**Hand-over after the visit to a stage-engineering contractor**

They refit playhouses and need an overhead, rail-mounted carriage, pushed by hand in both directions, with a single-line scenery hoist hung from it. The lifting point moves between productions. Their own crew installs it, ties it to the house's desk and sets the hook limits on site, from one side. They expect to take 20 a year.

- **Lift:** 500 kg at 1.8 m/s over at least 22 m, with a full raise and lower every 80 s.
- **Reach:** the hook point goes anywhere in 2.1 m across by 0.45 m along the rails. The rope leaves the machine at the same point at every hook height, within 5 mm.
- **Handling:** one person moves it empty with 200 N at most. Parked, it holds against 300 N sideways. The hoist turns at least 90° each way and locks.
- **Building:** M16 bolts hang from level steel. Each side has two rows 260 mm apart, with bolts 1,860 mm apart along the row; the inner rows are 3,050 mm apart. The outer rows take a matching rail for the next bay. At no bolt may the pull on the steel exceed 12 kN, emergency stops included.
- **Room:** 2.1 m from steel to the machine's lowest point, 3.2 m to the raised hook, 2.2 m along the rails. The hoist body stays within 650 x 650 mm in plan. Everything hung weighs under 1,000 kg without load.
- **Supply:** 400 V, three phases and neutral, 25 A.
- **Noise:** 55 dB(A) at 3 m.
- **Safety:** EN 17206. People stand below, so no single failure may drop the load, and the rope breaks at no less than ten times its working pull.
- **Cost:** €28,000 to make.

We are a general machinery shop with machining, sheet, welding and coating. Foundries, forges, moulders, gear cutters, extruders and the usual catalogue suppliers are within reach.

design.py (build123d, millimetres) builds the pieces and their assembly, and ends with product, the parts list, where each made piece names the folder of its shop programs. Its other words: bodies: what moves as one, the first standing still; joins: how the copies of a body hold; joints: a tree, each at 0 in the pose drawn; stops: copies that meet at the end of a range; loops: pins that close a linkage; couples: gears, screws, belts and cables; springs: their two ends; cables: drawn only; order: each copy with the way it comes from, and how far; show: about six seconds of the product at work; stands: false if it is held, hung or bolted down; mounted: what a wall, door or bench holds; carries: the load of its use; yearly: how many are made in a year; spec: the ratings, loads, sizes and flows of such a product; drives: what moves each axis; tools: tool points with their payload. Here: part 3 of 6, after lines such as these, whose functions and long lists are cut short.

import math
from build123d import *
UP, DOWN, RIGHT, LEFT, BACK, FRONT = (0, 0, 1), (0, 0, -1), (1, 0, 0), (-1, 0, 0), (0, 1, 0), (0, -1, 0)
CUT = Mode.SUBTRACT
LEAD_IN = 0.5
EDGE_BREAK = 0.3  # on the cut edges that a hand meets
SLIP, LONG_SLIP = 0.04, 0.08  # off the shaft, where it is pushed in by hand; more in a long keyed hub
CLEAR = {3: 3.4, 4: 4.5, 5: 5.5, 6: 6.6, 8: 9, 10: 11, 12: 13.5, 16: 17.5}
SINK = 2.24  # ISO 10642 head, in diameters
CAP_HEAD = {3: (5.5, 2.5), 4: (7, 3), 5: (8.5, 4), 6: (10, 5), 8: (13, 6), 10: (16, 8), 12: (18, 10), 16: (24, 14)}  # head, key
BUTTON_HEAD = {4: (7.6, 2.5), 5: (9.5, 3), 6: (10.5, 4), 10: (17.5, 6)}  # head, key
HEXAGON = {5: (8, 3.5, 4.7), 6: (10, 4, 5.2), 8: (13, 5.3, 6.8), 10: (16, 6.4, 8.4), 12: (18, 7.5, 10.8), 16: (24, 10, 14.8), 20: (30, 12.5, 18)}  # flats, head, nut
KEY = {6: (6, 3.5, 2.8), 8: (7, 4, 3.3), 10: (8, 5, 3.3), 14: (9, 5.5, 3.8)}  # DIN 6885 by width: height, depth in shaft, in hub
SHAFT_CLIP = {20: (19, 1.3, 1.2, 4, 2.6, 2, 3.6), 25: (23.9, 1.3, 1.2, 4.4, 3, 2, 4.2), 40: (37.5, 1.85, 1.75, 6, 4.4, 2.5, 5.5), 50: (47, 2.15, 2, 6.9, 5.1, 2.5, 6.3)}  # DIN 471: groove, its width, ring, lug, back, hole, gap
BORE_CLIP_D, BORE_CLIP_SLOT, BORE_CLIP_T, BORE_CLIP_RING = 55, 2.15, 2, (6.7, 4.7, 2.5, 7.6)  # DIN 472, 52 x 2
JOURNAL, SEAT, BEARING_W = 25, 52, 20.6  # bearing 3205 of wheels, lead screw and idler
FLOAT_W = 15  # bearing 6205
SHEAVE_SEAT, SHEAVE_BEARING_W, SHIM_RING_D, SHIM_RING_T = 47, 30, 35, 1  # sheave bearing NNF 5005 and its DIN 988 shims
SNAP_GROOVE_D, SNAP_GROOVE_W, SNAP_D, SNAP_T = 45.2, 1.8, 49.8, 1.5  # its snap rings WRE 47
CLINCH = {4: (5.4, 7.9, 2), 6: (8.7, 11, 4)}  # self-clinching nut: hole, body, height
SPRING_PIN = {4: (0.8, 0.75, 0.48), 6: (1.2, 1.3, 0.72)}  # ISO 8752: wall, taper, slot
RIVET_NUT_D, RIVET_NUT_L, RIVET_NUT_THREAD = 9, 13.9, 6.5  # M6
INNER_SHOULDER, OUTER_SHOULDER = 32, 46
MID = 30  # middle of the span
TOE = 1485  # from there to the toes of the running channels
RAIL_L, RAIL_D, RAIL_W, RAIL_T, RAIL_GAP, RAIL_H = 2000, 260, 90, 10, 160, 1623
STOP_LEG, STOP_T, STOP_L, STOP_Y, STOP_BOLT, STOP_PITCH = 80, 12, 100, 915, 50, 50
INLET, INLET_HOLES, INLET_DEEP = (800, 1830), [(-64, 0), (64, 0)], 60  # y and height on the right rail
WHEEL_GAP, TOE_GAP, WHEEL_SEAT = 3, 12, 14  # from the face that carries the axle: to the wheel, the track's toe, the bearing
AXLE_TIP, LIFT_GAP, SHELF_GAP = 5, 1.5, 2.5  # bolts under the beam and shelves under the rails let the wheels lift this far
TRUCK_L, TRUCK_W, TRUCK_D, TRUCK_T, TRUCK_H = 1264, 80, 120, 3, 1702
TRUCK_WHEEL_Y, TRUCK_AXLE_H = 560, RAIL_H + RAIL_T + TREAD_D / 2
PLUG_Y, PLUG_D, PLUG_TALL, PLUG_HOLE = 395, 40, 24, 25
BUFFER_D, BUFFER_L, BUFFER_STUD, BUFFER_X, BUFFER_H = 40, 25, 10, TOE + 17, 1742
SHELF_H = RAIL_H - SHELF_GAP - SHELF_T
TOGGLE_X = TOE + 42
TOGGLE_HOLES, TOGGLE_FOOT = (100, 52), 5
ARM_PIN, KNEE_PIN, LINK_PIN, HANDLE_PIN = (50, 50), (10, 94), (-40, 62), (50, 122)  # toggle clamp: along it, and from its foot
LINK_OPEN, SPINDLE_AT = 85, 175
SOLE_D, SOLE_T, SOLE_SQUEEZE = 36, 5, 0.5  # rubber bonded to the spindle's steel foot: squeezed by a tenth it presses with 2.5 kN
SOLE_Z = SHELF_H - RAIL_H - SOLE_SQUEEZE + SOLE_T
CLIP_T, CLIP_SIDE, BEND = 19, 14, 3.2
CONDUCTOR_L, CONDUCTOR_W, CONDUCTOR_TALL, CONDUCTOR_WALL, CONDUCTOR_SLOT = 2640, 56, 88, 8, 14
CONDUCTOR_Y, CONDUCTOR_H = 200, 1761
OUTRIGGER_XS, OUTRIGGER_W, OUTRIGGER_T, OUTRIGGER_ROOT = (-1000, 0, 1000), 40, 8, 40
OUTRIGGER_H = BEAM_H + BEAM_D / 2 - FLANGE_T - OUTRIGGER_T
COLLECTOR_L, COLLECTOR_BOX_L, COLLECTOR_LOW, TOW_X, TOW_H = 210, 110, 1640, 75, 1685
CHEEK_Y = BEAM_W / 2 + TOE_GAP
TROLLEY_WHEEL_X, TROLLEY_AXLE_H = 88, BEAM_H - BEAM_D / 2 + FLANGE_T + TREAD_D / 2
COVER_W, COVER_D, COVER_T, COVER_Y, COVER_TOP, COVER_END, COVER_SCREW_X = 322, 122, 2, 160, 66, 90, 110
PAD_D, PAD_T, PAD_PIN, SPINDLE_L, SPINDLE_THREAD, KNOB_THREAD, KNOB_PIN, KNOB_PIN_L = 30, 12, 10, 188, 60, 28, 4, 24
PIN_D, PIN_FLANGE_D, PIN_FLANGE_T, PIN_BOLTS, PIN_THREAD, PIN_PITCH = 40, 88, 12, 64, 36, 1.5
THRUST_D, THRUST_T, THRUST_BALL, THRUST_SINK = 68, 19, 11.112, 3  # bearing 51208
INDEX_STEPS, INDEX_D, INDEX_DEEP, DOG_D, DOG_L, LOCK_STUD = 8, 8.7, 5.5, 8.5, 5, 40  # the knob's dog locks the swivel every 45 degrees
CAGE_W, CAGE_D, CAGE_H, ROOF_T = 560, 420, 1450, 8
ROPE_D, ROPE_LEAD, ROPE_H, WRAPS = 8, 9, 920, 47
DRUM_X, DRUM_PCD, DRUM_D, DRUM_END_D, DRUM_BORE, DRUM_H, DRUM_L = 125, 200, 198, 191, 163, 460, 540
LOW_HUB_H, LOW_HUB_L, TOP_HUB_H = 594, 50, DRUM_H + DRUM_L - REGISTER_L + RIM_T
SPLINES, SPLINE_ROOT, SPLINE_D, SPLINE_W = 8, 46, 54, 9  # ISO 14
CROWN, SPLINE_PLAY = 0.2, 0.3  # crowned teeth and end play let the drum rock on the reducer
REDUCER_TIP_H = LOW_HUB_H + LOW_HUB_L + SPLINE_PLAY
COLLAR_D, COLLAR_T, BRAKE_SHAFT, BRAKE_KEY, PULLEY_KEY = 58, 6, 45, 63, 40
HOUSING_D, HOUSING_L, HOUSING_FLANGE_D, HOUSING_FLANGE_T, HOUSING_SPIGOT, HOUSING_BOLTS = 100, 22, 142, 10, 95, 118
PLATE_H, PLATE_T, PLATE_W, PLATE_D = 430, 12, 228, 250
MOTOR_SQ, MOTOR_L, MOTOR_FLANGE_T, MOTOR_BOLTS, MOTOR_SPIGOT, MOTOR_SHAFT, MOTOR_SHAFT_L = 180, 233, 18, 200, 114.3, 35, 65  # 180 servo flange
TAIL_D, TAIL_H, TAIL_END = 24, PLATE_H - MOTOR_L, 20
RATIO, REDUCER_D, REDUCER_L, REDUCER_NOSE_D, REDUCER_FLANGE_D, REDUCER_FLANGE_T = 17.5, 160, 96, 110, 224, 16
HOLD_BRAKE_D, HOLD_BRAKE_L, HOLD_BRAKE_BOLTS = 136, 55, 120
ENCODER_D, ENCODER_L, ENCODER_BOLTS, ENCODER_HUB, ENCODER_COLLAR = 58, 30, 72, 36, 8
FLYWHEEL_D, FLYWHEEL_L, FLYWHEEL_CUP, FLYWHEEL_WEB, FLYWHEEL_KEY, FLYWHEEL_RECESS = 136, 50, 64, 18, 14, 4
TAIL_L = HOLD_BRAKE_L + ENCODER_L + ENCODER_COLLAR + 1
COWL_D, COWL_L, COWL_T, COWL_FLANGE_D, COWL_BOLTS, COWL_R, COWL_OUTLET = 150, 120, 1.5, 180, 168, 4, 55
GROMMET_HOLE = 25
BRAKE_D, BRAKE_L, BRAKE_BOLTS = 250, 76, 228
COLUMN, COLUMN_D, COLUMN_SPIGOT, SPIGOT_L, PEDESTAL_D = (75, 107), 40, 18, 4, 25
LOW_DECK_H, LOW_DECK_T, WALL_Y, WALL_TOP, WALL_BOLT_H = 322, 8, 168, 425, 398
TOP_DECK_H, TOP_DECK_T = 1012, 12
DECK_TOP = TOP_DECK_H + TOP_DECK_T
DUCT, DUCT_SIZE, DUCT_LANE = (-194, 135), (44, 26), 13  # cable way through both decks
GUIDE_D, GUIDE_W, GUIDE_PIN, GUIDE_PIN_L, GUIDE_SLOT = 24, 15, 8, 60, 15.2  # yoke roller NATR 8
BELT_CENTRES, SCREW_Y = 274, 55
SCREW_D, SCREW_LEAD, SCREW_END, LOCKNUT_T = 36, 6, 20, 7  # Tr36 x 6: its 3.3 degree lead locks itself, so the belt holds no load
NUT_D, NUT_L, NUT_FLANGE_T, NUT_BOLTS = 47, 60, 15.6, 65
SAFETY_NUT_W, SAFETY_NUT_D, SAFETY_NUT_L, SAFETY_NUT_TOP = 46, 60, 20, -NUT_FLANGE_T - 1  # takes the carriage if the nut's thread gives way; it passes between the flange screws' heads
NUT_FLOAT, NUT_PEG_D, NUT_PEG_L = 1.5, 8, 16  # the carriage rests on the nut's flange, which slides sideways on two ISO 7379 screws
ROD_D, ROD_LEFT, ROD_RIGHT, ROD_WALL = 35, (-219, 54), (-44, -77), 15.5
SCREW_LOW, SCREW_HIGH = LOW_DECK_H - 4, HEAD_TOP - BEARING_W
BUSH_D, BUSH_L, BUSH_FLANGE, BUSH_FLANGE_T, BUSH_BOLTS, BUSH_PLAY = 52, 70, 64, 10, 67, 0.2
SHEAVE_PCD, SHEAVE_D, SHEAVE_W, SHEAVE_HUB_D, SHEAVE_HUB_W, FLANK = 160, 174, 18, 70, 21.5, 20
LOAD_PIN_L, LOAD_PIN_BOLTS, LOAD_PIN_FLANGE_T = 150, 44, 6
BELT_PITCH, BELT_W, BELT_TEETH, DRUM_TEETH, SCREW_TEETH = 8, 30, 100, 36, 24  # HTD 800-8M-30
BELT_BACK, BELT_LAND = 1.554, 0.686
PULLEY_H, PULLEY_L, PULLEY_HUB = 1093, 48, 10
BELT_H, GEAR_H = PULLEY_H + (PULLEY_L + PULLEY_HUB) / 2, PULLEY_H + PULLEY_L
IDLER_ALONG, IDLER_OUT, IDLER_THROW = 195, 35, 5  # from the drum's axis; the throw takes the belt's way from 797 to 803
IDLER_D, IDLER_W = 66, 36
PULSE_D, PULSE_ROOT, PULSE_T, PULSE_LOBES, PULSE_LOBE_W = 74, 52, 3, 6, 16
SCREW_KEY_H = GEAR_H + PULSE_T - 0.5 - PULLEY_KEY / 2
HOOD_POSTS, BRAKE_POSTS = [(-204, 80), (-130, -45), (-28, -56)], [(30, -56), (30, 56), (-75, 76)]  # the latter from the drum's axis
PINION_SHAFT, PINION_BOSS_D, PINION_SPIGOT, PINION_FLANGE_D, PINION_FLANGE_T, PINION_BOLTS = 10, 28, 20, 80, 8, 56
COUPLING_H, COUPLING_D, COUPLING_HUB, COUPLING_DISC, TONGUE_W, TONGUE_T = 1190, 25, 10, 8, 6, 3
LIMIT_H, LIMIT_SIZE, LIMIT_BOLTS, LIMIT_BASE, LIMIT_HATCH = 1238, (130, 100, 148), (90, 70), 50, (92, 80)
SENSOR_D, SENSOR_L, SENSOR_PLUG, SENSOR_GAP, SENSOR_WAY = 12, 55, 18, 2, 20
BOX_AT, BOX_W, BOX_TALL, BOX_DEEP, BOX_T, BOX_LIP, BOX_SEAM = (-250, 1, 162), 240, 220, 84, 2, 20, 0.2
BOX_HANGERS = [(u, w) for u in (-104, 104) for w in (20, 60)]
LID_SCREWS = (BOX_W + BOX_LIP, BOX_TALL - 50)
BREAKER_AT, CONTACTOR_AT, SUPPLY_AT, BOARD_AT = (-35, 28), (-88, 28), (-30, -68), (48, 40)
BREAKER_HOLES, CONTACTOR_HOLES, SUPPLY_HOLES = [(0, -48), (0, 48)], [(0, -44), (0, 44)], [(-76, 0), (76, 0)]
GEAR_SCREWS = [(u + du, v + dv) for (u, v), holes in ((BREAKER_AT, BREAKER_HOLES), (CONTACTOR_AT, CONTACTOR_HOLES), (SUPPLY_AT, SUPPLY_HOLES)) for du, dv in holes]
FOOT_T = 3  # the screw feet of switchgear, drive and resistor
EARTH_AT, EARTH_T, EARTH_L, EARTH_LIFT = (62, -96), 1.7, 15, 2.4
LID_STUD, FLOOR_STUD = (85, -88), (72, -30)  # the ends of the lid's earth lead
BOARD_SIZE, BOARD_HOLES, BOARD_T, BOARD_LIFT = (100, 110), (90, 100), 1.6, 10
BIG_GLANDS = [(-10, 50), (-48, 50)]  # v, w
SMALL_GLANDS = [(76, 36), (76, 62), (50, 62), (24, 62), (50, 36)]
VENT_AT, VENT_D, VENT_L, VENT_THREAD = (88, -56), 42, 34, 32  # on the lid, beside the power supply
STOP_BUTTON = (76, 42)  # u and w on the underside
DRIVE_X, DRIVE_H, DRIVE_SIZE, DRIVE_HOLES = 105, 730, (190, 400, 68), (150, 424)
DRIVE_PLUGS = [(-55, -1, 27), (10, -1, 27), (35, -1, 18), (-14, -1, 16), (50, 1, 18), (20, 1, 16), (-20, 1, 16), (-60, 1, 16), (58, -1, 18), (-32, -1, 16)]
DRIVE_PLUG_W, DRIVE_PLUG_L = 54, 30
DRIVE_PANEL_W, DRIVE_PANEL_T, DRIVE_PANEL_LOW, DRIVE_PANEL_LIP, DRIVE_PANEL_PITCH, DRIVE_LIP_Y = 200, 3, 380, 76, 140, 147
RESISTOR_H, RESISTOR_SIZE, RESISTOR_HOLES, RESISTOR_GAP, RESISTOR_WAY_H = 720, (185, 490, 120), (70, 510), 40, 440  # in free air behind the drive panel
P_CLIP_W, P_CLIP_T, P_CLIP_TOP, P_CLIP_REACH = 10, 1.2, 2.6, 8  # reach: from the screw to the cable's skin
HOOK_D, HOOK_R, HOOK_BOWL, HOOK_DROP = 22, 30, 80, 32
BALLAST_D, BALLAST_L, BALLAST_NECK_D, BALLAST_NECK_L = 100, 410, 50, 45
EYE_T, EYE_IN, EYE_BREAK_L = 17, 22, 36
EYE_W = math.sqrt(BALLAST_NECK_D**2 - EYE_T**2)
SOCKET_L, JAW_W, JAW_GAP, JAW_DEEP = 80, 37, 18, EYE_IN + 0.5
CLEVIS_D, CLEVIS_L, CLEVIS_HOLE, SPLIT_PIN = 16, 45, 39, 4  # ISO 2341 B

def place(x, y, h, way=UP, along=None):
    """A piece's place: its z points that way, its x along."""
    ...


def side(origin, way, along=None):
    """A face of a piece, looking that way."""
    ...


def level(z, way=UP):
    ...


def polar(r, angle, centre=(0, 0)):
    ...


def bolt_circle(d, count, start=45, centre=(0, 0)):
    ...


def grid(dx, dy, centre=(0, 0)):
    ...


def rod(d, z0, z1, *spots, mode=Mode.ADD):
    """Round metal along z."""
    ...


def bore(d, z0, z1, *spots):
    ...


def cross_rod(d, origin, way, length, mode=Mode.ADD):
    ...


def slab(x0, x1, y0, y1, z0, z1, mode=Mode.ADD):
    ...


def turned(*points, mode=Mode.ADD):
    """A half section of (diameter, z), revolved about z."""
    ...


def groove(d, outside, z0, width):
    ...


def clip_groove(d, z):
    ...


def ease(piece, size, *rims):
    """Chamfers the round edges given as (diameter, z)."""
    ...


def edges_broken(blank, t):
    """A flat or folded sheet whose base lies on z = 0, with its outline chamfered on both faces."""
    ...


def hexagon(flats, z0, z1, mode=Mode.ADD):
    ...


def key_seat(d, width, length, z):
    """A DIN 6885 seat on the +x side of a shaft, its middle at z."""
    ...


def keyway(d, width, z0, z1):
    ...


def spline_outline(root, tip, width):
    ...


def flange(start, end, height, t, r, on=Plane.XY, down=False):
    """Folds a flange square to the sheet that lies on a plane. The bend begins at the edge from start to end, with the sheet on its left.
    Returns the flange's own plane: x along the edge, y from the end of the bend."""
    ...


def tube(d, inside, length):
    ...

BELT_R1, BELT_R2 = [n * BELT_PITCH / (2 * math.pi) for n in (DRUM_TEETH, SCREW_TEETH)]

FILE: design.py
# Electrics


def make_control_box():
    """Its floor lies on z = 0; the glands are in the +x wall."""
    t = r = BOX_T
    x, y, wall = BOX_W / 2 - r - t, BOX_TALL / 2 - r - t, BOX_DEEP - 2 * (r + t)
    with BuildPart() as box:
        slab(-x, x, -y, y, 0, t)
        for hand in (-1, 1):
            flange((hand * (x - t), hand * y), (hand * (t - x), hand * y), BOX_DEEP, t, r)
            end = flange((hand * x, hand * (t - y)), (hand * x, hand * (y - t)), BOX_DEEP - r - t, t, r)
            flange((2 * (y - t), wall), (0, wall), BOX_LIP + t, t, r, on=end, down=True)
            slab(-BOX_W / 2, BOX_W / 2, hand * (y + r), hand * (y + r + t), r + 2 * t, BOX_DEEP)  # the walls lap at the corners
            slab(hand * (x + r), hand * (x + r + t), BOX_SEAM - y - r, y + r - BOX_SEAM, r + 2 * t, BOX_DEEP - r - 2 * t)
        bore(CLINCH[4][0], BOX_DEEP - t, BOX_DEEP, *grid(*LID_SCREWS))
        bore(CLINCH[4][0], 0, t, *GEAR_SCREWS)
        bore(CLEAR[5], 0, t, EARTH_AT)
        bore(5, 0, t, FLOOR_STUD)
        bore(4.2, 0, t, *grid(*BOARD_HOLES, BOARD_AT))
        for u, w in BOX_HANGERS:
            cross_rod(CLEAR[6], (u, BOX_TALL / 2, w), FRONT, t, CUT)
        for d, spots in ((25.3, BIG_GLANDS), (16.3, SMALL_GLANDS)):
            for v, w in spots:
                cross_rod(d, (BOX_W / 2, v, w), LEFT, t, CUT)
        cross_rod(22.3, (STOP_BUTTON[0], -BOX_TALL / 2, STOP_BUTTON[1]), BACK, t, CUT)
    return box.part


def make_box_lid():
    with BuildPart() as lid:
        with BuildSketch():
            RectangleRounded(BOX_W + 2 * BOX_LIP, BOX_TALL, 6)
        extrude(amount=BOX_T)
        bore(CLEAR[4], 0, BOX_T, *grid(*LID_SCREWS))
        bore(32, 0, BOX_T, BREAKER_AT)
        bore(VENT_THREAD + 0.3, 0, BOX_T, VENT_AT)
        bore(5, 0, BOX_T, LID_STUD)
    return lid.part


def make_interface_board():
    with BuildPart() as board:
        Box(*BOARD_SIZE, BOARD_T, align=(Align.CENTER, Align.CENTER, Align.MIN))
        bore(3.2, 0, BOARD_T, *grid(*BOARD_HOLES))
    return board.part


def drive_panel_blank():
    """Its outside lies on z = 0; the lip at y = 0 hooks over the upper deck."""
    t = r = DRIVE_PANEL_T
    x, top = DRIVE_PANEL_W / 2, DECK_TOP + t
    with BuildPart() as sheet:
        slab(-x, x, DRIVE_PANEL_LOW - top, -r - t, 0, t)
        flange((x, -r - t), (-x, -r - t), DRIVE_PANEL_LIP, t, r)
        bore(CLINCH[6][0], 0, t, *grid(*DRIVE_HOLES, (0, DRIVE_H - top)), *grid(*RESISTOR_HOLES, (0, RESISTOR_H - top)))
        bore(GROMMET_HOLE, 0, t, (DRIVE_PLUGS[8][0], RESISTOR_WAY_H - top))
        for hand in (-1, 1):
            bore(CLEAR[8], 0, t, (hand * DRIVE_PANEL_PITCH / 2, WALL_BOLT_H - top))
            cross_rod(CLEAR[8], (hand * DRIVE_PANEL_PITCH / 2, 0, CAGE_D / 2 - DRIVE_LIP_Y), FRONT, t, CUT)
    return sheet.part


def make_drive_panel():
    return edges_broken(drive_panel_blank(), DRIVE_PANEL_T)


def make_panel_spacer():
    return tube(16, 11, CAGE_D / 2 - DRIVE_PANEL_T - WALL_Y)


# Hook block


def ballast_blank():
    end, shoulder = BALLAST_L / 2, BALLAST_L / 2 - BALLAST_NECK_L
    with BuildPart() as ballast:
        rod(BALLAST_D, -shoulder, shoulder)
        rod(BALLAST_NECK_D, -end, end)
        ease(ballast, 15, (BALLAST_D, -shoulder), (BALLAST_D, shoulder))
        ease(ballast, 2, (BALLAST_NECK_D, -end), (BALLAST_NECK_D, end))
    return ballast.part


def make_ballast():
    blank, end = ballast_blank(), BALLAST_L / 2
    with BuildPart() as ballast:
        add(blank)
        with BuildSketch(mode=Mode.PRIVATE) as breaks:
            with Locations((EYE_W / 2 - EDGE_BREAK, EYE_T / 2)):
                Polygon((-1, 1), (1, -1), (1, 1), align=None)
            mirror(about=Plane.XZ)
            mirror(about=Plane.YZ)
        for hand in (-1, 1):
            extrude(Pos(0, 0, hand * end) * breaks.sketch, EYE_BREAK_L, dir=(0, 0, -hand), mode=CUT)
            for flat in (-1, 1):
                slab(-BALLAST_D, BALLAST_D, flat * EYE_T / 2, flat * BALLAST_D, hand * (end - BALLAST_NECK_L + 1), hand * end, CUT)
            cross_rod(CLEVIS_D + 0.5, (0, EYE_T, hand * (end - EYE_IN)), FRONT, 2 * EYE_T, CUT)
    return ballast.part


# Standard parts


def shank(piece, m, length):
    rod(m, -length, 0)
    ease(piece, min(0.12 * m, 0.6), (m, -length))


def cap_screw(m, length):
    with BuildPart() as screw:
        shank(screw, m, length)
        rod(CAP_HEAD[m][0], 0, m)
        ease(screw, 0.09 * m, (CAP_HEAD[m][0], m))
        hexagon(CAP_HEAD[m][1], 0.45 * m, m, CUT)
    return screw.part


def button_screw(m, length):
    head, key = BUTTON_HEAD[m]
    with BuildPart() as screw:
        shank(screw, m, length)
        turned((0, 0), (head, 0), (head, 0.08 * m), (0.9 * head, 0.22 * m), (0.7 * head, 0.4 * m), (0.42 * head, 0.55 * m), (0, 0.55 * m))
        hexagon(key, 0.2 * m, m, CUT)
    return screw.part


def sunk_screw(m, length):
    with BuildPart() as screw:
        shank(screw, m, length)
        turned((0, 0), (SINK * m, 0), (0, -SINK * m / 2))
        hexagon(round(0.64 * m), -0.44 * m, 0, CUT)
    return screw.part


def hex_bolt(m, length):
    with BuildPart() as bolt:
        shank(bolt, m, length)
        hexagon(HEXAGON[m][0], 0, HEXAGON[m][1])
    return bolt.part


def lock_nut(m):
    flats, _, tall = HEXAGON[m]
    with BuildPart() as nut:
        hexagon(flats, 0, tall)
        turned((0, tall), (0.94 * flats, tall), (0.8 * flats, tall + 0.3 * m), (0, tall + 0.3 * m))
        bore(m, 0, 2 * tall)
    return nut.part


def set_screw(m, length):
    with BuildPart() as screw:
        shank(screw, m, length)
        hexagon(m / 2, -0.6 * m, 0, CUT)
    return screw.part


def clinch_nut(m):
    hole, body, tall = CLINCH[m]
    with BuildPart() as nut:
        turned((m, -0.9), (hole, -0.9), (hole, 0), (body, 0), (body, tall), (m, tall))
    return nut.part


def clinch_stud(length):
    """Self-clinching; its head lies flush in the sheet."""
    with BuildPart() as stud:
        rod(5, 0, length)
        ease(stud, 0.6, (5, length))
    return stud.part


def make_rivet_nut():
    """As set, without its fold behind the wall"""
    neck = RIVET_NUT_THREAD - RIVET_NUT_L
    with BuildPart() as nut:
        turned((6, -RIVET_NUT_L), (RIVET_NUT_D, -RIVET_NUT_L), (RIVET_NUT_D, 0), (9.9, 0), (9.9, 0.6), (7.2, 0.6), (7.2, neck), (6, neck))
    return nut.part


def make_earth_terminal():
    with BuildPart() as lug:
        rod(8.5, 0, EARTH_T)
        slab(0, 10, -2, 2, 0, EARTH_T)
        cross_rod(4.6, (EARTH_L, 0, EARTH_LIFT), LEFT, 7)
        bore(5.3, 0, EARTH_T)
    return lug.part


def spring_pin(d, length):
    """ISO 8752, as driven in; it runs down from z = 0."""
    wall, taper, slot = SPRING_PIN[d]
    with BuildPart() as pin:
        rod(d, -length, 0)
        chamfer(pin.edges().filter_by(GeomType.CIRCLE), taper, wall / 2)
        bore(d - 2 * wall, -length, 0)
        slab(-slot / 2, slot / 2, -d, 0, -length, 0, CUT)
    return pin.part


def parallel_key(width, length):
    with BuildPart() as key:
        with BuildSketch():
            SlotOverall(length, width)
        extrude(amount=KEY[width][0])
    return key.part


def shaft_circlip(d):
    floor, _, t, lug, back, hole, gap = SHAFT_CLIP[d]
    inner, across = floor / 2, gap / 2 + hole
    with BuildPart() as clip:
        with BuildSketch() as flat:
            with Locations((0, 0.2 * back)):
                Circle(inner + 0.8 * back)
            with Locations((-across, -0.6 * inner), (across, -0.6 * inner)):
                Rectangle(2 * hole, inner + lug, align=(Align.CENTER, Align.MAX))
            Circle(inner + lug, mode=Mode.INTERSECT)
            Circle(inner, mode=CUT)
            Rectangle(gap, inner + 2 * lug, align=(Align.CENTER, Align.MAX), mode=CUT)
            fillet(flat.vertices(), 0.15 * back)
            with Locations(*[(hand * across, -math.sqrt((inner + lug - hole) ** 2 - across**2)) for hand in (-1, 1)]):
                Circle(hole / 2, mode=CUT)  # for the pliers
        extrude(amount=t)
    return clip.part


def make_bore_circlip():
    lug, back, hole, gap = BORE_CLIP_RING
    outer = BORE_CLIP_D / 2
    reach, across = outer - lug + hole, gap / 2 + hole
    turn = math.asin(across / reach)
    with BuildPart() as clip:
        with BuildSketch() as flat:
            Circle(outer + back)
            with Locations((0, -0.2 * back)):
                Circle(outer - 0.8 * back, mode=CUT)
            with Locations(Rot(0, 0, math.degrees(turn)) * Pos(-gap / 4, -outer)):
                Rectangle(2 * hole + gap / 2, 2 * lug)
            mirror(about=Plane.YZ)
            Circle(outer, mode=Mode.INTERSECT)
            Rectangle(gap, 2 * outer, align=(Align.CENTER, Align.MAX), mode=CUT)
            fillet(flat.vertices(), 0.2 * back)
            with Locations(*[(hand * across, -reach * math.cos(turn)) for hand in (-1, 1)]):
                Circle(hole / 2, mode=CUT)  # for the pliers
        extrude(amount=BORE_CLIP_T)
    return clip.part


def inner_ring(d, outside, width):
    return tube(d + 0.32 * (outside - d), d, width)


def outer_ring(d, outside, width):
    """With its balls and seals."""
    with BuildPart() as ring:
        rod(outside, 0, width)
        bore(d + 0.33 * (outside - d), 0, width)
        bore(d + 0.68 * (outside - d), 0, 0.3)
        bore(d + 0.68 * (outside - d), width - 0.3, width)
    return ring.part


def standoff(length):
    """M6, stud below and thread above."""
    with BuildPart() as pillar:
        hexagon(10, 0, length)
        shank(pillar, 6, 8)
        bore(6, length - 14, length)
    return pillar.part


def shoulder_screw(d, length, m, head, tall, threaded):
    """ISO 7379."""
    with BuildPart() as screw:
        rod(head, 0, tall)
        rod(d - SLIP, -length, 0)
        rod(m, -length - threaded, 0)
        hexagon(d / 2, 0.4 * tall, tall, CUT)
    return screw.part


def make_sheave_outer_ring():
    """With its rollers and seals; z = 0 is its middle."""
    half = SHEAVE_BEARING_W / 2 - 0.5
    with BuildPart() as ring:
        rod(SHEAVE_SEAT, -half, half)
        bore(JOURNAL + 0.33 * (SHEAVE_SEAT - JOURNAL), -half, half)
        for z in (SHEAVE_HUB_W / 2, -SHEAVE_HUB_W / 2 - SNAP_GROOVE_W):
            groove(SNAP_GROOVE_D, SHEAVE_SEAT, z, SNAP_GROOVE_W)
    return ring.part


def make_snap_ring():
    with BuildPart() as ring:
        rod(SNAP_D, 0, SNAP_T)
        bore(SNAP_GROOVE_D, 0, SNAP_T)
        slab(-2, 2, 0, SNAP_D, 0, SNAP_T, CUT)
    return ring.part


def make_guide_inner_ring():
    """With its two side washers."""
    with BuildPart() as ring:
        rod(19, -GUIDE_W / 2, GUIDE_W / 2)
        groove(12, 19, 2 - GUIDE_W / 2, GUIDE_W - 4)
        bore(GUIDE_PIN, -GUIDE_W, GUIDE_W)
    return ring.part


def make_guide_roller():
    """With its needles."""
    half = GUIDE_W / 2 - 0.5
    with BuildPart() as roller:
        rod(GUIDE_D, -half, half)
        ease(roller, 0.3, (GUIDE_D, -half), (GUIDE_D, half))
        bore(12.06, -half, half)
        for hand in (-1, 1):
            bore(19.4, hand * (GUIDE_W / 2 - 2.1), hand * half)
    return roller.part


def make_guide_pin():
    with BuildPart() as pin:
        rod(GUIDE_PIN, 0, GUIDE_PIN_L)
        ease(pin, 0.8, (GUIDE_PIN, 0), (GUIDE_PIN, GUIDE_PIN_L))
    return pin.part


def make_clevis_pin():
    with BuildPart() as pin:
        rod(25, 0, 4.5)
        rod(CLEVIS_D, -CLEVIS_L, 0)
        ease(pin, 1.6, (25, 4.5), (CLEVIS_D, -CLEVIS_L))
        cross_rod(SPLIT_PIN, (0, -CLEVIS_D, -CLEVIS_HOLE), BACK, 2 * CLEVIS_D, CUT)
    return pin.part


def make_split_pin():
    """Opened; z = 0 is the clevis pin's axis."""
    d, half = 0.9 * SPLIT_PIN, CLEVIS_D / 2
    with BuildPart() as pin:
        rod(d, -half - 1.5, half + 1.5)
        with Locations(side((0, 0, half + d), BACK)):
            Torus(0.75 * d, d / 4)
        for hand in (-1, 1):
            cross_rod(d / 2, (hand * d / 8, 0, -half - 0.8), (hand * 2, 0, -1), 9)
    return pin.part


def make_buffer():
    with BuildPart() as buffer:
        rod(BUFFER_D, 0, BUFFER_L)
        fillet(buffer.edges().group_by(Axis.Z)[-1], 6)
        shank(buffer, 8, BUFFER_STUD)
    return buffer.part


def star_knob(d, tall, hub, m, stud=0, hole=0):
    """DIN 6336."""
    with BuildPart() as knob:
        with BuildSketch(level(tall / 2)) as star:
            Circle(d / 2)
            with PolarLocations(0.56 * d, 7):
                Circle(0.15 * d, mode=CUT)
            fillet(star.vertices(), 0.06 * d)
        extrude(amount=tall / 2)
        turned((0.6 * d, tall), (d + 2, 0.8 * tall), (d + 2, tall), mode=CUT)
        rod(hub, 0, tall / 2)
        bore(hub, 0.75 * tall, tall)
        if stud:
            shank(knob, m, stud)
            rod(DOG_D, -stud - DOG_L, -stud)
            ease(knob, LEAD_IN, (DOG_D, -stud - DOG_L))
        if hole:
            bore(m, 0, hole)
            cross_rod(KNOB_PIN, (-hub, 0, hole / 2), RIGHT, 2 * hub, CUT)
    return knob.part


def gland(m, cable):
    with BuildPart() as piece:
        rod(m, -8, 0)
        hexagon(m + 4, 0, 4)
        rod(m + 3, 4, m + 6)
        fillet(piece.edges().group_by(Axis.Z)[-1], 4)
        bore(cable, -8, m + 6)
    return piece.part


def thin_nut(m, flats, tall):
    with BuildPart() as nut:
        hexagon(flats, 0, tall)
        bore(m, 0, tall)
    return nut.part


def make_truck_plug():
    with BuildPart() as plug:
        rod(PLUG_D, 0, PLUG_TALL)
        fillet(plug.edges().sort_by(Axis.Z)[-1], 16)
        turned((0, 0), (PLUG_HOLE, 0), (PLUG_HOLE, -TRUCK_T), (PLUG_HOLE + 2.5, -TRUCK_T), (PLUG_HOLE - 2, -TRUCK_T - 4), (0, -TRUCK_T - 4))
        bore(PLUG_HOLE - 6, -TRUCK_T - 4, PLUG_TALL / 2)
    return plug.part


def make_vent_plug():
    with BuildPart() as vent:
        rod(VENT_D, 0, VENT_L)
        fillet(vent.edges().sort_by(Axis.Z)[-1], 4)
        rod(VENT_THREAD, -9, 0)
        bore(VENT_THREAD - 6, -9, VENT_L - 3)
        for z in range(8, VENT_L - 6, 6):
            slab(-10, 10, -VENT_D, 0, z, z + 2, CUT)
    return vent.part


def make_grommet():
    with BuildPart() as grommet:
        turned((19, -5), (GROMMET_HOLE, -5), (28, -3), (GROMMET_HOLE, -3), (GROMMET_HOLE, 0), (31, 0), (31, 2), (19, 2))
    return grommet.part


def make_duct_grommet():
    """A U of rubber round the edge of the upper deck's cable way."""
    with BuildPart() as strip:
        with BuildSketch(level(-2)):
            SlotOverall(*[size + 6 for size in DUCT_SIZE])
            SlotOverall(*[size - 4 for size in DUCT_SIZE], mode=CUT)
        extrude(amount=TOP_DECK_T + 4)
        with BuildSketch():
            Circle(DUCT_SIZE[0])
            SlotOverall(*DUCT_SIZE, mode=CUT)
        extrude(amount=TOP_DECK_T, mode=CUT)
    return strip.part


def p_clip(d):
    """Drawn closed. The cable runs along y over the origin; the screw is on +x."""
    t, screw = P_CLIP_T, d / 2 + P_CLIP_REACH
    loop, bend, end, axis, leg = (d + t) / 2, 1 + t / 2, screw + P_CLIP_W / 2, d / 2 + t, P_CLIP_TOP - t / 2
    fall = math.degrees(math.asin((axis - leg - bend) / (loop + bend)))
    knee = polar(loop + bend, -fall, (0, axis))
    with BuildPart() as clip:
        with BuildLine(Plane.XZ) as path:
            Line((end, t / 2), (0, t / 2))
            CenterArc((0, axis), loop, -90, -270 - fall)
            CenterArc(knee, bend, 180 - fall, 90 + fall)
            Line((knee[0], leg), (end, leg))
        with BuildSketch(side((end, 0, t / 2), LEFT)):
            Rectangle(P_CLIP_W, t)
        sweep(path=path.line)
        bore(4.4, -t, 2 * P_CLIP_TOP, (screw, 0))
        fillet(clip.edges().filter_by(Axis.Z).group_by(Axis.X)[-1], 0.4 * P_CLIP_W)
    return clip.part


def make_cable_clip():
    """Holds the mains and the control cable along x, one each side of its screw."""
    with BuildPart() as clip:
        slab(-10, 10, -24, 24, 0, CLIP_T)
        bore(CLEAR[6], 0, CLIP_T)
        bore(11, 0, 1)
        cross_rod(14, (-10, CLIP_SIDE, CLIP_T / 2), RIGHT, 20, CUT)
        cross_rod(9, (-10, -CLIP_SIDE, CLIP_T / 2), RIGHT, 20, CUT)
    return clip.part


def thrust_washer(inside, outside):
    with BuildPart() as washer:
        rod(outside, 0, (THRUST_T - 0.55 * THRUST_BALL) / 2)
        bore(inside, 0, THRUST_T)
        fillet(washer.edges().filter_by(GeomType.CIRCLE).group_by(Axis.Z)[0], 1)
        with Locations((0, 0, THRUST_T / 2 + 0.2)):
            Torus((PIN_D + THRUST_D) / 4, 0.52 * THRUST_BALL, mode=CUT)
    return washer.part


def make_thrust_balls():
    track = (PIN_D + THRUST_D) / 2
    with BuildPart() as balls:
        Cylinder(track / 2 + 0.58 * THRUST_BALL, 0.35 * THRUST_BALL)  # the cage
        Cylinder(track / 2 - 0.58 * THRUST_BALL, THRUST_T, mode=CUT)
        with PolarLocations(track / 2, 13):
            Sphere(THRUST_BALL / 2)
    return balls.part


def make_locknut():
    """KM5."""
    with BuildPart() as nut:
        turned((JOURNAL, 0), (INNER_SHOULDER, 0), (38, 2), (38, LOCKNUT_T), (JOURNAL, LOCKNUT_T))
        with PolarLocations(19, 4):
            Box(4, 5, 2 * LOCKNUT_T, mode=CUT)
    return nut.part


def linear_bush(low, high):
    """z = 0 is the flange's back; the body runs from low to high. The liner rocks in it, and so follows the rod as that bends."""
    with BuildPart() as bush:
        with BuildSketch():
            RectangleRounded(BUSH_FLANGE, BUSH_FLANGE, 6)
        extrude(amount=BUSH_FLANGE_T)
        rod(BUSH_D - 0.01, low, high)
        ease(bush, 1, (BUSH_D - 0.01, low), (BUSH_D - 0.01, high))
        bore(ROD_D + BUSH_PLAY, low, high)
        bore(CLEAR[6], 0, BUSH_FLANGE_T, *bolt_circle(BUSH_BOLTS, 4))
    return bush.part


def make_lead_screw():
    """Its ends come machined. z = 0 is the lower shoulder."""
    high, pulley, clip = [h - SCREW_LOW for h in (SCREW_HIGH, PULLEY_H, GEAR_H + PULSE_T)]
    with BuildPart() as screw:
        rod(SCREW_D, 0, high)
        ease(screw, (SCREW_D - INNER_SHOULDER) / 2, (SCREW_D, 0), (SCREW_D, high))
        rod(JOURNAL, -FLOAT_W - AXLE_TIP, high + BEARING_W + 12)
        rod(JOURNAL - 2, high, pulley)
        rod(SCREW_END - 0.02, pulley, clip + 4)
        clip_groove(JOURNAL, -FLOAT_W - SHAFT_CLIP[JOURNAL][1])
        clip_groove(SCREW_END, clip)
        key_seat(SCREW_END, 6, PULLEY_KEY, SCREW_KEY_H - SCREW_LOW)
    return screw.part


def make_lead_nut():
    """Drawn in one with its safety nut, which two pins keep from turning."""
    with BuildPart() as nut:
        rod(82, -NUT_FLANGE_T, 0)
        slab(-41, 41, -31, 31, -NUT_FLANGE_T, 0, Mode.INTERSECT)
        rod(NUT_D, 0, NUT_L - NUT_FLANGE_T)
        ease(nut, 0.8, (NUT_D, NUT_L - NUT_FLANGE_T))
        cross_rod(6.5, (0, -31, -NUT_FLANGE_T / 2), FRONT, 10)  # grease nipple
        slab(-SAFETY_NUT_W / 2, SAFETY_NUT_W / 2, -SAFETY_NUT_D / 2, SAFETY_NUT_D / 2, SAFETY_NUT_TOP - SAFETY_NUT_L, SAFETY_NUT_TOP)
        rod(6, SAFETY_NUT_TOP - 1, 1 - NUT_FLANGE_T, (0, -24), (0, 24))
        bore(SCREW_D, -NUT_L, NUT_L)
        bore(NUT_PEG_D + 2 * NUT_FLOAT, -NUT_FLANGE_T, 0, *bolt_circle(NUT_BOLTS, 2, 0))
    return nut.part


def timing_pulley(teeth, d, key):
    """HTD 8M, flanged."""
    over = teeth * BELT_PITCH / math.pi - 2 * BELT_LAND
    with BuildPart() as pulley:
        with BuildSketch(level(PULLEY_HUB)):
            Circle(over / 2)
            with PolarLocations(over / 2, teeth):
                SlotOverall(7.2, 5.3, mode=CUT)
        extrude(amount=PULLEY_L - PULLEY_HUB)
        rod(over + 6, PULLEY_HUB, PULLEY_HUB + 1.5)
        rod(over + 6, PULLEY_L - 1.5, PULLEY_L)
        rod(BRAKE_SHAFT + 5, 0, PULLEY_HUB)
        bore(d, 0, PULLEY_L)
        keyway(d, key, 0, PULLEY_L)
    return pulley.part

def make_belt():
    """Round the drum's pulley at the origin, past the idler, and round the screw's pulley on +x. The teeth in mesh are left off"""
    wheels = [((0, 0), BELT_R1), ((IDLER_ALONG, IDLER_OUT), -IDLER_D / 2 - BELT_BACK), ((BELT_CENTRES, 0), BELT_R2)]
    with BuildPart() as belt:
        with BuildSketch():
            for off, mode in ((BELT_BACK, Mode.ADD), (-BELT_LAND, CUT)):
                spans = []
                for (a, ra), (b, rb) in zip(wheels, wheels[1:] + wheels[:1]):
                    heading = math.degrees(math.atan2(b[1] - a[1], b[0] - a[0]) + math.asin((rb - ra) / math.dist(a, b)))
                    spans.append((polar(ra + off, heading + 90, a), polar(rb + off, heading + 90, b), heading))
                with BuildLine():
                    for (start, end, heading), (onward, _, _) in zip(spans, spans[1:] + spans[:1]):
                        Line(start, end)
                        TangentArc(end, onward, tangent=polar(1, heading))
                make_face(mode=mode)
            with Locations(*[polar(1.5, heading - 90, polar(BELT_PITCH * k, heading, start))
                             for start, end, heading in spans for k in range(3, int(math.dist(start, end) / BELT_PITCH) - 2)]):
                Circle(2.5)
        extrude(amount=BELT_W / 2, both=True)
    return belt.part


# Toggle clamp: x toward the spindle, z away from the foot


def toggle_plates(outline, r, y0, y1):
    with BuildSketch(Plane.XZ, mode=Mode.PRIVATE) as flat:
        Polygon(*outline, align=None)
        fillet(flat.vertices(), r)
    for y in {y0, -y1}:
        extrude(Pos(0, y, 0) * flat.sketch, y1 - y0, dir=BACK)


def toggle_pin(at, d, mode=Mode.ADD):
    cross_rod(d, (at[0], -15, at[1]), BACK, 30, mode)


def make_toggle_base():
    with BuildPart() as base:
        slab(-70, 70, -36, 36, 0, TOGGLE_FOOT)
        toggle_plates([(-70, -5), (70, -5), (64, 30), (64, 66), (-8, 60), (-22, 90), (-62, 90), (-62, 30)], 4, 8.2, 13)
        slab(-80, 80, -36, 36, -10, 0, CUT)
        toggle_pin(ARM_PIN, 10)
        toggle_pin(LINK_PIN, 10)
        toggle_pin(polar(16, LINK_OPEN + 90, polar(17, LINK_OPEN, LINK_PIN)), 8)  # the link stops on it when open
        bore(CLEAR[8], 0, TOGGLE_FOOT, *grid(*TOGGLE_HOLES))
    return base.part


def make_toggle_arm():
    with BuildPart() as arm:
        toggle_plates([(37, 37), (63, 37), (66, 88), (212, 88), (212, 121), (66, 121), (63, 137), (37, 137)], 6, -8, 8)
        toggle_pin(ARM_PIN, 10.1, CUT)
        toggle_pin(HANDLE_PIN, 10.1, CUT)
        rod(14, SOLE_Z, 173, (SPINDLE_AT, 0))
        rod(SOLE_D, SOLE_Z, SOLE_Z + 4, (SPINDLE_AT, 0))
        with Locations((SPINDLE_AT, 0, SOLE_Z + 4)):
            Cone(SOLE_D / 2, 7, 14, align=(Align.CENTER, Align.CENTER, Align.MIN))
        rod(26, 76, 133, (SPINDLE_AT, 0))
    return arm.part


def make_toggle_pad():
    with BuildPart() as pad:
        rod(SOLE_D, SOLE_Z - SOLE_T, SOLE_Z, (SPINDLE_AT, 0))  # squeezed by the rail
    return pad.part


def make_toggle_link():
    with BuildPart() as link:
        with BuildSketch(Plane.XZ):
            SlotCenterPoint(tuple((a + b) / 2 for a, b in zip(LINK_PIN, KNEE_PIN)), KNEE_PIN, 24)
        extrude(amount=8, both=True)
        toggle_pin(LINK_PIN, 10.1, CUT)
        toggle_pin(KNEE_PIN, 10.1, CUT)
    return link.part


def make_toggle_handle():
    """Shut, it lies on the base's rear legs, with the knee 1 past centre."""
    with BuildPart() as handle:
        toggle_plates([(-140, 90), (-12, 90), (4, 81), (22, 83), (65, 112), (62, 138), (38, 138), (20, 119), (-140, 119)], 5, 8.2, 13)
        toggle_pin(HANDLE_PIN, 10)
        toggle_pin(KNEE_PIN, 10)
        toggle_plates([(-262, 85), (-132, 87), (-132, 122), (-262, 125)], 12, -15, 15)
    return handle.part


def knee_angle(link):
    """The angle between arm and handle when the link stands at this angle."""
    a, b = math.dist(ARM_PIN, HANDLE_PIN), math.dist(HANDLE_PIN, KNEE_PIN)
    across = math.dist(ARM_PIN, polar(math.dist(LINK_PIN, KNEE_PIN), link, LINK_PIN))
    return math.degrees(math.acos((a * a + b * b - across * across) / (2 * a * b)))


TOGGLE_OPEN = knee_angle(LINK_OPEN) - knee_angle(math.degrees(math.atan2(KNEE_PIN[1] - LINK_PIN[1], KNEE_PIN[0] - LINK_PIN[0])))


# Drive units


def make_motor_stator():
    """z = 0 is the flange's face."""
    with BuildPart() as motor:
        with BuildSketch():
            RectangleRounded(MOTOR_SQ, MOTOR_SQ, 10)
        extrude(amount=-MOTOR_L)
        with BuildSketch(level(-MOTOR_FLANGE_T)):
            with PolarLocations(MOTOR_BOLTS / 2 + 20, 4, 45):
                SlotOverall(66, 26)  # flutes for the screws
        extrude(amount=-MOTOR_L, mode=CUT)
        turned((MOTOR_BOLTS + 24, -MOTOR_FLANGE_T), (2 * MOTOR_SQ, -MOTOR_FLANGE_T), (2 * MOTOR_SQ, -MOTOR_L), (MOTOR_BOLTS + 24, -MOTOR_L), mode=CUT)
        rod(MOTOR_SPIGOT - 0.03, 0, 3.2)
        bore(MOTOR_SHAFT + 0.1, -MOTOR_L, 4)
        bore(102, 25 - MOTOR_L, -25)
        bore(CLEAR[12], -MOTOR_FLANGE_T, 0, *bolt_circle(MOTOR_BOLTS, 4))
        bore(5, -MOTOR_L, 14 - MOTOR_L, *bolt_circle(COWL_BOLTS, 4, 0))
        bore(6, -MOTOR_L, 16 - MOTOR_L, *bolt_circle(HOLD_BRAKE_BOLTS, 3, 30))
        slab(-16, 16, MOTOR_SQ / 2, MOTOR_SQ / 2 + 34, -190, -158)  # angled M23 power plug
        rod(27, -158, -125, (0, MOTOR_SQ / 2 + 19))
    return motor.part


def make_motor_rotor():
    shoulder = -MOTOR_L - TAIL_L
    with BuildPart() as rotor:
        rod(MOTOR_SHAFT, -MOTOR_L, MOTOR_SHAFT_L)
        rod(100, 25.1 - MOTOR_L, -25.1)
        rod(TAIL_D, shoulder, 0)
        rod(TAIL_END - 0.02, shoulder - FLYWHEEL_WEB - FLYWHEEL_RECESS, 0)
        clip_groove(TAIL_END, shoulder - FLYWHEEL_WEB - SHAFT_CLIP[TAIL_END][1])
        key_seat(TAIL_END, 6, FLYWHEEL_KEY, shoulder - FLYWHEEL_WEB / 2)
        key_seat(MOTOR_SHAFT, 10, 50, MOTOR_SHAFT_L - 28)
        key_seat(TAIL_D, 8, 25, -MOTOR_L - 16)
    return rotor.part


def make_reducer_housing():
    """z = 0 is the face on the drive plate."""
    top = LOW_HUB_H - PLATE_H - PLATE_T - 10
    with BuildPart() as housing:
        rod(REDUCER_FLANGE_D, 0, REDUCER_FLANGE_T)
        rod(REDUCER_D, 0, REDUCER_L)
        rod(REDUCER_NOSE_D, 0, top)
        ease(housing, 6, (REDUCER_D, REDUCER_L), (REDUCER_NOSE_D, top))
        rod(MOTOR_SPIGOT - 0.03, -6, 0)
        bore(60.1, -6, top)
        bore(122, 64, REDUCER_L - 6)
        bore(70.2, 58, 64)
        bore(12, 0, REDUCER_FLANGE_T, *bolt_circle(MOTOR_BOLTS, 4))
    return housing.part


def make_reducer_input():
    with BuildPart() as sun:
        rod(60, 0, 64)
        bore(MOTOR_SHAFT, 0, MOTOR_SHAFT_L - PLATE_T + 2)
        keyway(MOTOR_SHAFT, 10, 0, MOTOR_SHAFT_L - PLATE_T + 2)
        rod(70, 58, 64)
        rod(24, 64, 90)
    return sun.part


def make_reducer_output():
    shoulder = LOW_HUB_H - PLATE_H - PLATE_T
    tip, root = REDUCER_TIP_H - PLATE_H - PLATE_T, SPLINE_ROOT - LONG_SLIP
    with BuildPart() as carrier:
        for z, relief in ((shoulder, 2 * CROWN), ((shoulder + tip) / 2 - 10, 0), ((shoulder + tip) / 2 + 10, 0), (tip, 2 * CROWN)):
            with BuildSketch(level(z)):
                Polygon(*spline_outline(root - relief, SPLINE_D, SPLINE_W - LONG_SLIP - relief), align=None)
        loft(ruled=True)
        rod(120, 64.1, REDUCER_L - 6.1)
        rod(60, 70, shoulder)
        bore(24.2, 64, 91)
        bore(16, tip - 36, tip)
    return carrier.part


def make_motor_brake_body():
    with BuildPart() as body:
        rod(HOLD_BRAKE_D, 10.3, HOLD_BRAKE_L)
        rod(11, 0, 12, *bolt_circle(HOLD_BRAKE_BOLTS, 3, 90))
        bore(44, 0, HOLD_BRAKE_L)
        bore(6.4, 0, HOLD_BRAKE_L, *bolt_circle(HOLD_BRAKE_BOLTS, 3, 90))
        bore(4, HOLD_BRAKE_L - 10, HOLD_BRAKE_L, *bolt_circle(ENCODER_BOLTS, 2, 0))
    return body.part


def make_motor_brake_disc():
    with BuildPart() as disc:
        rod(HOLD_BRAKE_BOLTS - 13, 0.1, 10.2)
        rod(42, 0.1, 32)
        bore(TAIL_D, 0, 32)
        keyway(TAIL_D, 8, 0, 32)
    return disc.part


def make_encoder_body():
    with BuildPart() as body:
        with BuildSketch():
            SlotOverall(ENCODER_BOLTS + 12, 44)  # torque arm
        extrude(amount=2)
        rod(ENCODER_D, 2, ENCODER_L)
        bore(ENCODER_HUB + 0.1, 0, ENCODER_L)
        bore(44.2, 17.9, 20.1)
        bore(CLEAR[4], 0, 2, *bolt_circle(ENCODER_BOLTS, 2, 0))
    return body.part


def make_encoder_hub():
    with BuildPart() as hub:
        rod(ENCODER_HUB, 0, ENCODER_L + ENCODER_COLLAR)
        rod(44, 18, 20)  # the code disc
        bore(TAIL_D, 0, ENCODER_L + ENCODER_COLLAR)
        cross_rod(4, (0, 0, ENCODER_L + ENCODER_COLLAR / 2), RIGHT, ENCODER_HUB, CUT)
    return hub.part


def make_safety_brake_body():
    with BuildPart() as body:
        rod(BRAKE_D, 0, BRAKE_L)
        ease(body, 4, (BRAKE_D, BRAKE_L))
        for z in (8, 24):
            groove(BRAKE_D - 6, BRAKE_D, z, 8)
            bore(204, z - 0.1, z + 8.1)
        bore(74, 0, BRAKE_L)
        bore(HOUSING_SPIGOT, 0, SPIGOT_L + 1)
        bore(CLEAR[10], 0, BRAKE_L, *bolt_circle(BRAKE_BOLTS, 6, 30))
        bore(17, BRAKE_L - 16, BRAKE_L, *bolt_circle(BRAKE_BOLTS, 6, 30))
        bore(6, BRAKE_L - 12, BRAKE_L, *BRAKE_POSTS)
    return body.part


def make_safety_brake_discs():
    with BuildPart() as discs:
        rod(72, 0, PULLEY_H - DECK_TOP)
        for z in (8, 24):
            rod(200, z, z + 8)
        bore(BRAKE_SHAFT, 0, BRAKE_L)
        keyway(BRAKE_SHAFT, 14, 0, BRAKE_L)
    return discs.part


def make_limit_switch():
    w, d, tall = LIMIT_SIZE
    with BuildPart() as switch:
        with BuildSketch():
            RectangleRounded(w, d, 8)
        extrude(amount=LIMIT_BASE)
        with BuildSketch(level(LIMIT_BASE)):
            RectangleRounded(w - 6, d - 6, 10)
        extrude(amount=tall - LIMIT_BASE, taper=4)
        with BuildSketch(side((0, 0, (LIMIT_BASE + tall) / 2), FRONT)):  # the cams are set behind this hatch, from the cage's open front
            RectangleRounded(*LIMIT_HATCH, 6)
        extrude(amount=d / 2)
        for x, z in grid(*[size - 16 for size in LIMIT_HATCH], (0, (LIMIT_BASE + tall) / 2)):
            cross_rod(8, (x, -d / 2, z), FRONT, 2.5)  # its captive screws
        bore(PINION_SHAFT + 0.1, 0, 40)
        bore(30.2, 14.9, 25.1)
        bore(5, 0, 14, *grid(*LIMIT_BOLTS))
        for x in (5, 40):
            cross_rod(20, (x, d / 2, 25), BACK, 22)  # M12 plugs
    return switch.part


def make_limit_shaft():
    with BuildPart() as shaft:
        rod(PINION_SHAFT, COUPLING_H + COUPLING_HUB + COUPLING_DISC + 0.5 - LIMIT_H, 38)
        rod(30, 15, 25)  # the worm
    return shaft.part


def make_coupling_hub():
    """Its tongue lies along y; the clamping screw is left off"""
    with BuildPart() as hub:
        rod(COUPLING_D, 0, COUPLING_HUB + TONGUE_T)
        for hand in (-1, 1):
            slab(hand * TONGUE_W / 2, hand * COUPLING_D, -COUPLING_D, COUPLING_D, COUPLING_HUB, COUPLING_HUB + TONGUE_T, CUT)
        bore(PINION_SHAFT, 0, COUPLING_HUB + TONGUE_T)
    return hub.part


def make_coupling_disc():
    """The switch slides out to the front along the upper slot."""
    half, deep = TONGUE_W / 2 + 0.02, TONGUE_T + 0.2
    with BuildPart() as disc:
        rod(COUPLING_D, 0, COUPLING_DISC)
        slab(-COUPLING_D, COUPLING_D, -half, half, 0, deep, CUT)
        slab(-half, half, -COUPLING_D, COUPLING_D, COUPLING_DISC - deep, COUPLING_DISC, CUT)
    return disc.part


def make_load_pin():
    """z = 0 is the face of its keeper flange."""
    with BuildPart() as pin:
        rod(JOURNAL - 0.02, -LOAD_PIN_L, 0)
        ease(pin, 1, (JOURNAL - 0.02, -LOAD_PIN_L))
        with BuildSketch():
            SlotOverall(LOAD_PIN_BOLTS + 18, 32, rotation=90)
        extrude(amount=LOAD_PIN_FLANGE_T)
        slab(-24, 9, -8, 8, 0, 24)  # angled M12 plug
        bore(CLEAR[6], 0, LOAD_PIN_FLANGE_T, *bolt_circle(LOAD_PIN_BOLTS, 2, 90))
    return pin.part


def make_sensor():
    """z = 0 is its face."""
    with BuildPart() as sensor:
        rod(SENSOR_D, 0, SENSOR_L)
        rod(10.5, SENSOR_L, SENSOR_L + SENSOR_PLUG)  # M8 plug
    return sensor.part


# Switchgear


def footed(w, tall, deep, holes, hole=CLEAR[4], foot=FOOT_T):
    slab(-w / 2, w / 2, -tall / 2, tall / 2, 0, deep)
    for x, y in holes:
        slab(x - 2 * hole, x + 2 * hole, y - 2 * hole, y + 2 * hole, 0, foot)
    bore(hole, 0, foot, *holes)


def make_inlet():
    with BuildPart() as inlet:
        footed(110, 52, INLET_DEEP, INLET_HOLES, CLEAR[6], 6)
    return inlet.part


def make_breaker():
    with BuildPart() as breaker:
        footed(45, 84, 55, BREAKER_HOLES)
        slab(-22.5, 22.5, -22, 22, 0, 78)
        rod(28, 78, 96)  # isolating knob
    return breaker.part


def make_contactor():
    with BuildPart() as contactor:
        footed(45, 76, 52, CONTACTOR_HOLES)
        slab(-22.5, 22.5, -20, 20, 0, 76)
    return contactor.part


def make_power_supply():
    with BuildPart() as supply:
        footed(140, 66, 60, SUPPLY_HOLES)
    return supply.part


def make_stop_button():
    with BuildPart() as button:
        rod(22, -14, 20)
        rod(20, -47, 0)
        rod(29.5, 0, 11)
        rod(40, 20, 39)
        fillet(button.edges().group_by(Axis.Z)[-1], 6)
    return button.part


def make_servo_drive():
    w, tall, deep = DRIVE_SIZE
    with BuildPart() as drive:
        footed(w, tall, deep, grid(*DRIVE_HOLES), CLEAR[6])
        with Locations(*[(x, 0, deep) for x in range(-80, 81, 16)]):
            Box(10, tall - 60, 30, mode=CUT)  # cooling ribs
        for x, hand, d in DRIVE_PLUGS:
            cross_rod(d, (x, hand * tall / 2, DRIVE_PLUG_W), (0, hand, 0), DRIVE_PLUG_L)
    return drive.part


def make_braking_resistor():
    """Wound tubes in a louvred guard, whose closed back shields the drive."""
    w, tall, deep = RESISTOR_SIZE
    with BuildPart() as resistor:
        footed(w, tall, deep, grid(*RESISTOR_HOLES), CLEAR[6])
        slab(1 - w / 2, w / 2 - 1, 60 - tall / 2, tall / 2 - 1, 1, deep - 1, CUT)
        with Locations(*[(x, y, deep) for x in (-w / 4, w / 4) for y in range(-160, 221, 20)]):
            Box(w / 3, 8, 4, mode=CUT)
        with Locations(*[(x, tall / 2, z) for x in (-w / 4, w / 4) for z in (20, deep - 20)]):
            Box(w / 3, 4, 16, mode=CUT)
        for x in (-w / 4, w / 4):
            cross_rod(45, (x, -tall / 2, deep / 2), BACK, tall)
    return resistor.part


def make_conductor_rail():
    """Along x, open below, with its end caps and hangers; the copper strips in its walls are left off"""
    end = CONDUCTOR_L / 2 - CONDUCTOR_WALL
    with BuildPart() as rail:
        with BuildSketch(Plane.YZ):
            RectangleRounded(CONDUCTOR_W, CONDUCTOR_TALL, 6)
        extrude(amount=CONDUCTOR_L / 2, both=True)
        Box(2 * end, CONDUCTOR_W - 2 * CONDUCTOR_WALL, CONDUCTOR_TALL - 2 * CONDUCTOR_WALL, mode=CUT)
        slab(-end, end, -CONDUCTOR_SLOT / 2, CONDUCTOR_SLOT / 2, -CONDUCTOR_TALL, 0, CUT)
        for x in OUTRIGGER_XS:
            slab(x - OUTRIGGER_W / 2, x + OUTRIGGER_W / 2, -20, 20, CONDUCTOR_TALL / 2, OUTRIGGER_H - CONDUCTOR_H)
            bore(8, CONDUCTOR_TALL / 2, OUTRIGGER_H - CONDUCTOR_H, (x, 0))
    return rail.part


def make_collector():
    """Its brush carrier rolls in the conductor rail, with the terminal box below; a sprung strap from the trolley tows it."""
    floor, cover, tow = CONDUCTOR_WALL - CONDUCTOR_TALL / 2, COVER_Y - CONDUCTOR_Y, TOW_H - CONDUCTOR_H
    with BuildPart() as collector:
        Box(COLLECTOR_L, CONDUCTOR_W - 2 * CONDUCTOR_WALL - 6, -2 * floor - 1)
        slab(-40, 40, -4, 4, tow, 0)
        slab(-COLLECTOR_BOX_L / 2, COLLECTOR_BOX_L / 2, -CONDUCTOR_W / 2, CONDUCTOR_W / 2, COLLECTOR_LOW - CONDUCTOR_H, -CONDUCTOR_TALL / 2 - 8)
        slab(-TOW_X - 12, TOW_X + 12, cover, cover + FOOT_T, tow - 12, tow + 12)
        cross_rod(16, (0, cover, tow), BACK, -cover)
        for hand in (-1, 1):
            cross_rod(CLEAR[6], (hand * TOW_X, cover, tow), BACK, FOOT_T, CUT)
    return collector.part


# Rope and hook


def make_rope_wraps():
    """The rope that lies on the drum; its load draws it 0.2 thinner."""
    turn = Edge.make_helix(ROPE_LEAD, ROPE_LEAD, DRUM_PCD / 2, lefthand=True)
    with BuildPart() as wraps:
        with BuildSketch(Plane.XZ):
            with Locations((DRUM_PCD / 2, 0)):
                Circle(ROPE_D / 2 - 0.1)
        sweep(path=Wire([Pos(0, 0, ROPE_LEAD * k) * turn for k in range(WRAPS)]), is_frenet=True, clean=False)
    return wraps.part


def jaw(hand):
    """A fork from z = 0, upward or downward, drilled for a clevis pin."""
    eye = (0, -JAW_W / 2, hand * JAW_DEEP)
    slab(-JAW_W / 2, JAW_W / 2, -JAW_W / 2, JAW_W / 2, -hand * 14, eye[2])
    cross_rod(JAW_W, eye, BACK, JAW_W)
    slab(-JAW_W, JAW_W, -JAW_GAP / 2, JAW_GAP / 2, 0, 2 * eye[2], CUT)
    cross_rod(CLEVIS_D + 0.2, eye, BACK, JAW_W, CUT)


def make_rope_socket():
    """Drawn filled with the resin that holds the rope's opened wires."""
    with BuildPart() as socket:
        jaw(-1)
        turned((0, 14), (36, 14), (20, SOCKET_L), (0, SOCKET_L))
    return socket.part


def make_hook_swivel():
    with BuildPart() as swivel:
        jaw(1)
        rod(46, -HOOK_DROP - 14, -14)
        bore(22.2, -HOOK_DROP - 14, -HOOK_DROP)
        bore(32.4, -HOOK_DROP, 12.2 - HOOK_DROP)
    return swivel.part


def make_hook():
    """z = 0 is its shank's head on the thrust bearing."""
    bowl, r = (0, -HOOK_BOWL), HOOK_R
    with BuildPart() as hook:
        with BuildLine(Plane.XZ) as spine:
            Line((0, 0), (0, bowl[1] + r * math.sqrt(3)))
            TangentArc((0, bowl[1] + r * math.sqrt(3)), polar(r, 120, bowl), tangent=(0, -1))
            CenterArc(bowl, r, 120, 250)
        with BuildSketch():
            Circle(HOOK_D / 2)
        sweep(path=spine.line)
        rod(32, 0, 12)
        tip = polar(r, 8, bowl)
        cross_rod(6, (tip[0], 0, tip[1]), (-tip[0] + 4, 0, 48), 54)  # latch
    return hook.part


# Places of what repeats

HANDS = (-1, 1)
ENDS = [Pos(MID, 0, 0) * Rot(0, 0, turn) for turn in (0, 180)]  # the right end of the bridge is the left one turned round
SIDES = [Rot(0, 0, turn) for turn in (0, 180)]  # and the trolley's rear cheek is its front one
WEB_X = -TOE - RAIL_W + RAIL_T
STOP_BOLTS = [end * place(WEB_X + STOP_T, y, h, RIGHT) for end in ENDS for y, h in grid(2 * (STOP_Y + STOP_BOLT), STOP_PITCH, (0, BUFFER_H))]
TRUCK_AXLES = [end * place(TOE_GAP - TOE, hand * TRUCK_WHEEL_Y, TRUCK_AXLE_H, LEFT) for end in ENDS for hand in HANDS]
TROLLEY_AXLES = [turn * place(hand * TROLLEY_WHEEL_X, -CHEEK_Y, TROLLEY_AXLE_H, BACK) for turn in SIDES for hand in HANDS]
AXLES = TRUCK_AXLES + TROLLEY_AXLES
TOGGLES = [end * place(-TOGGLE_X, 0, SHELF_H, DOWN, BACK) for end in ENDS]
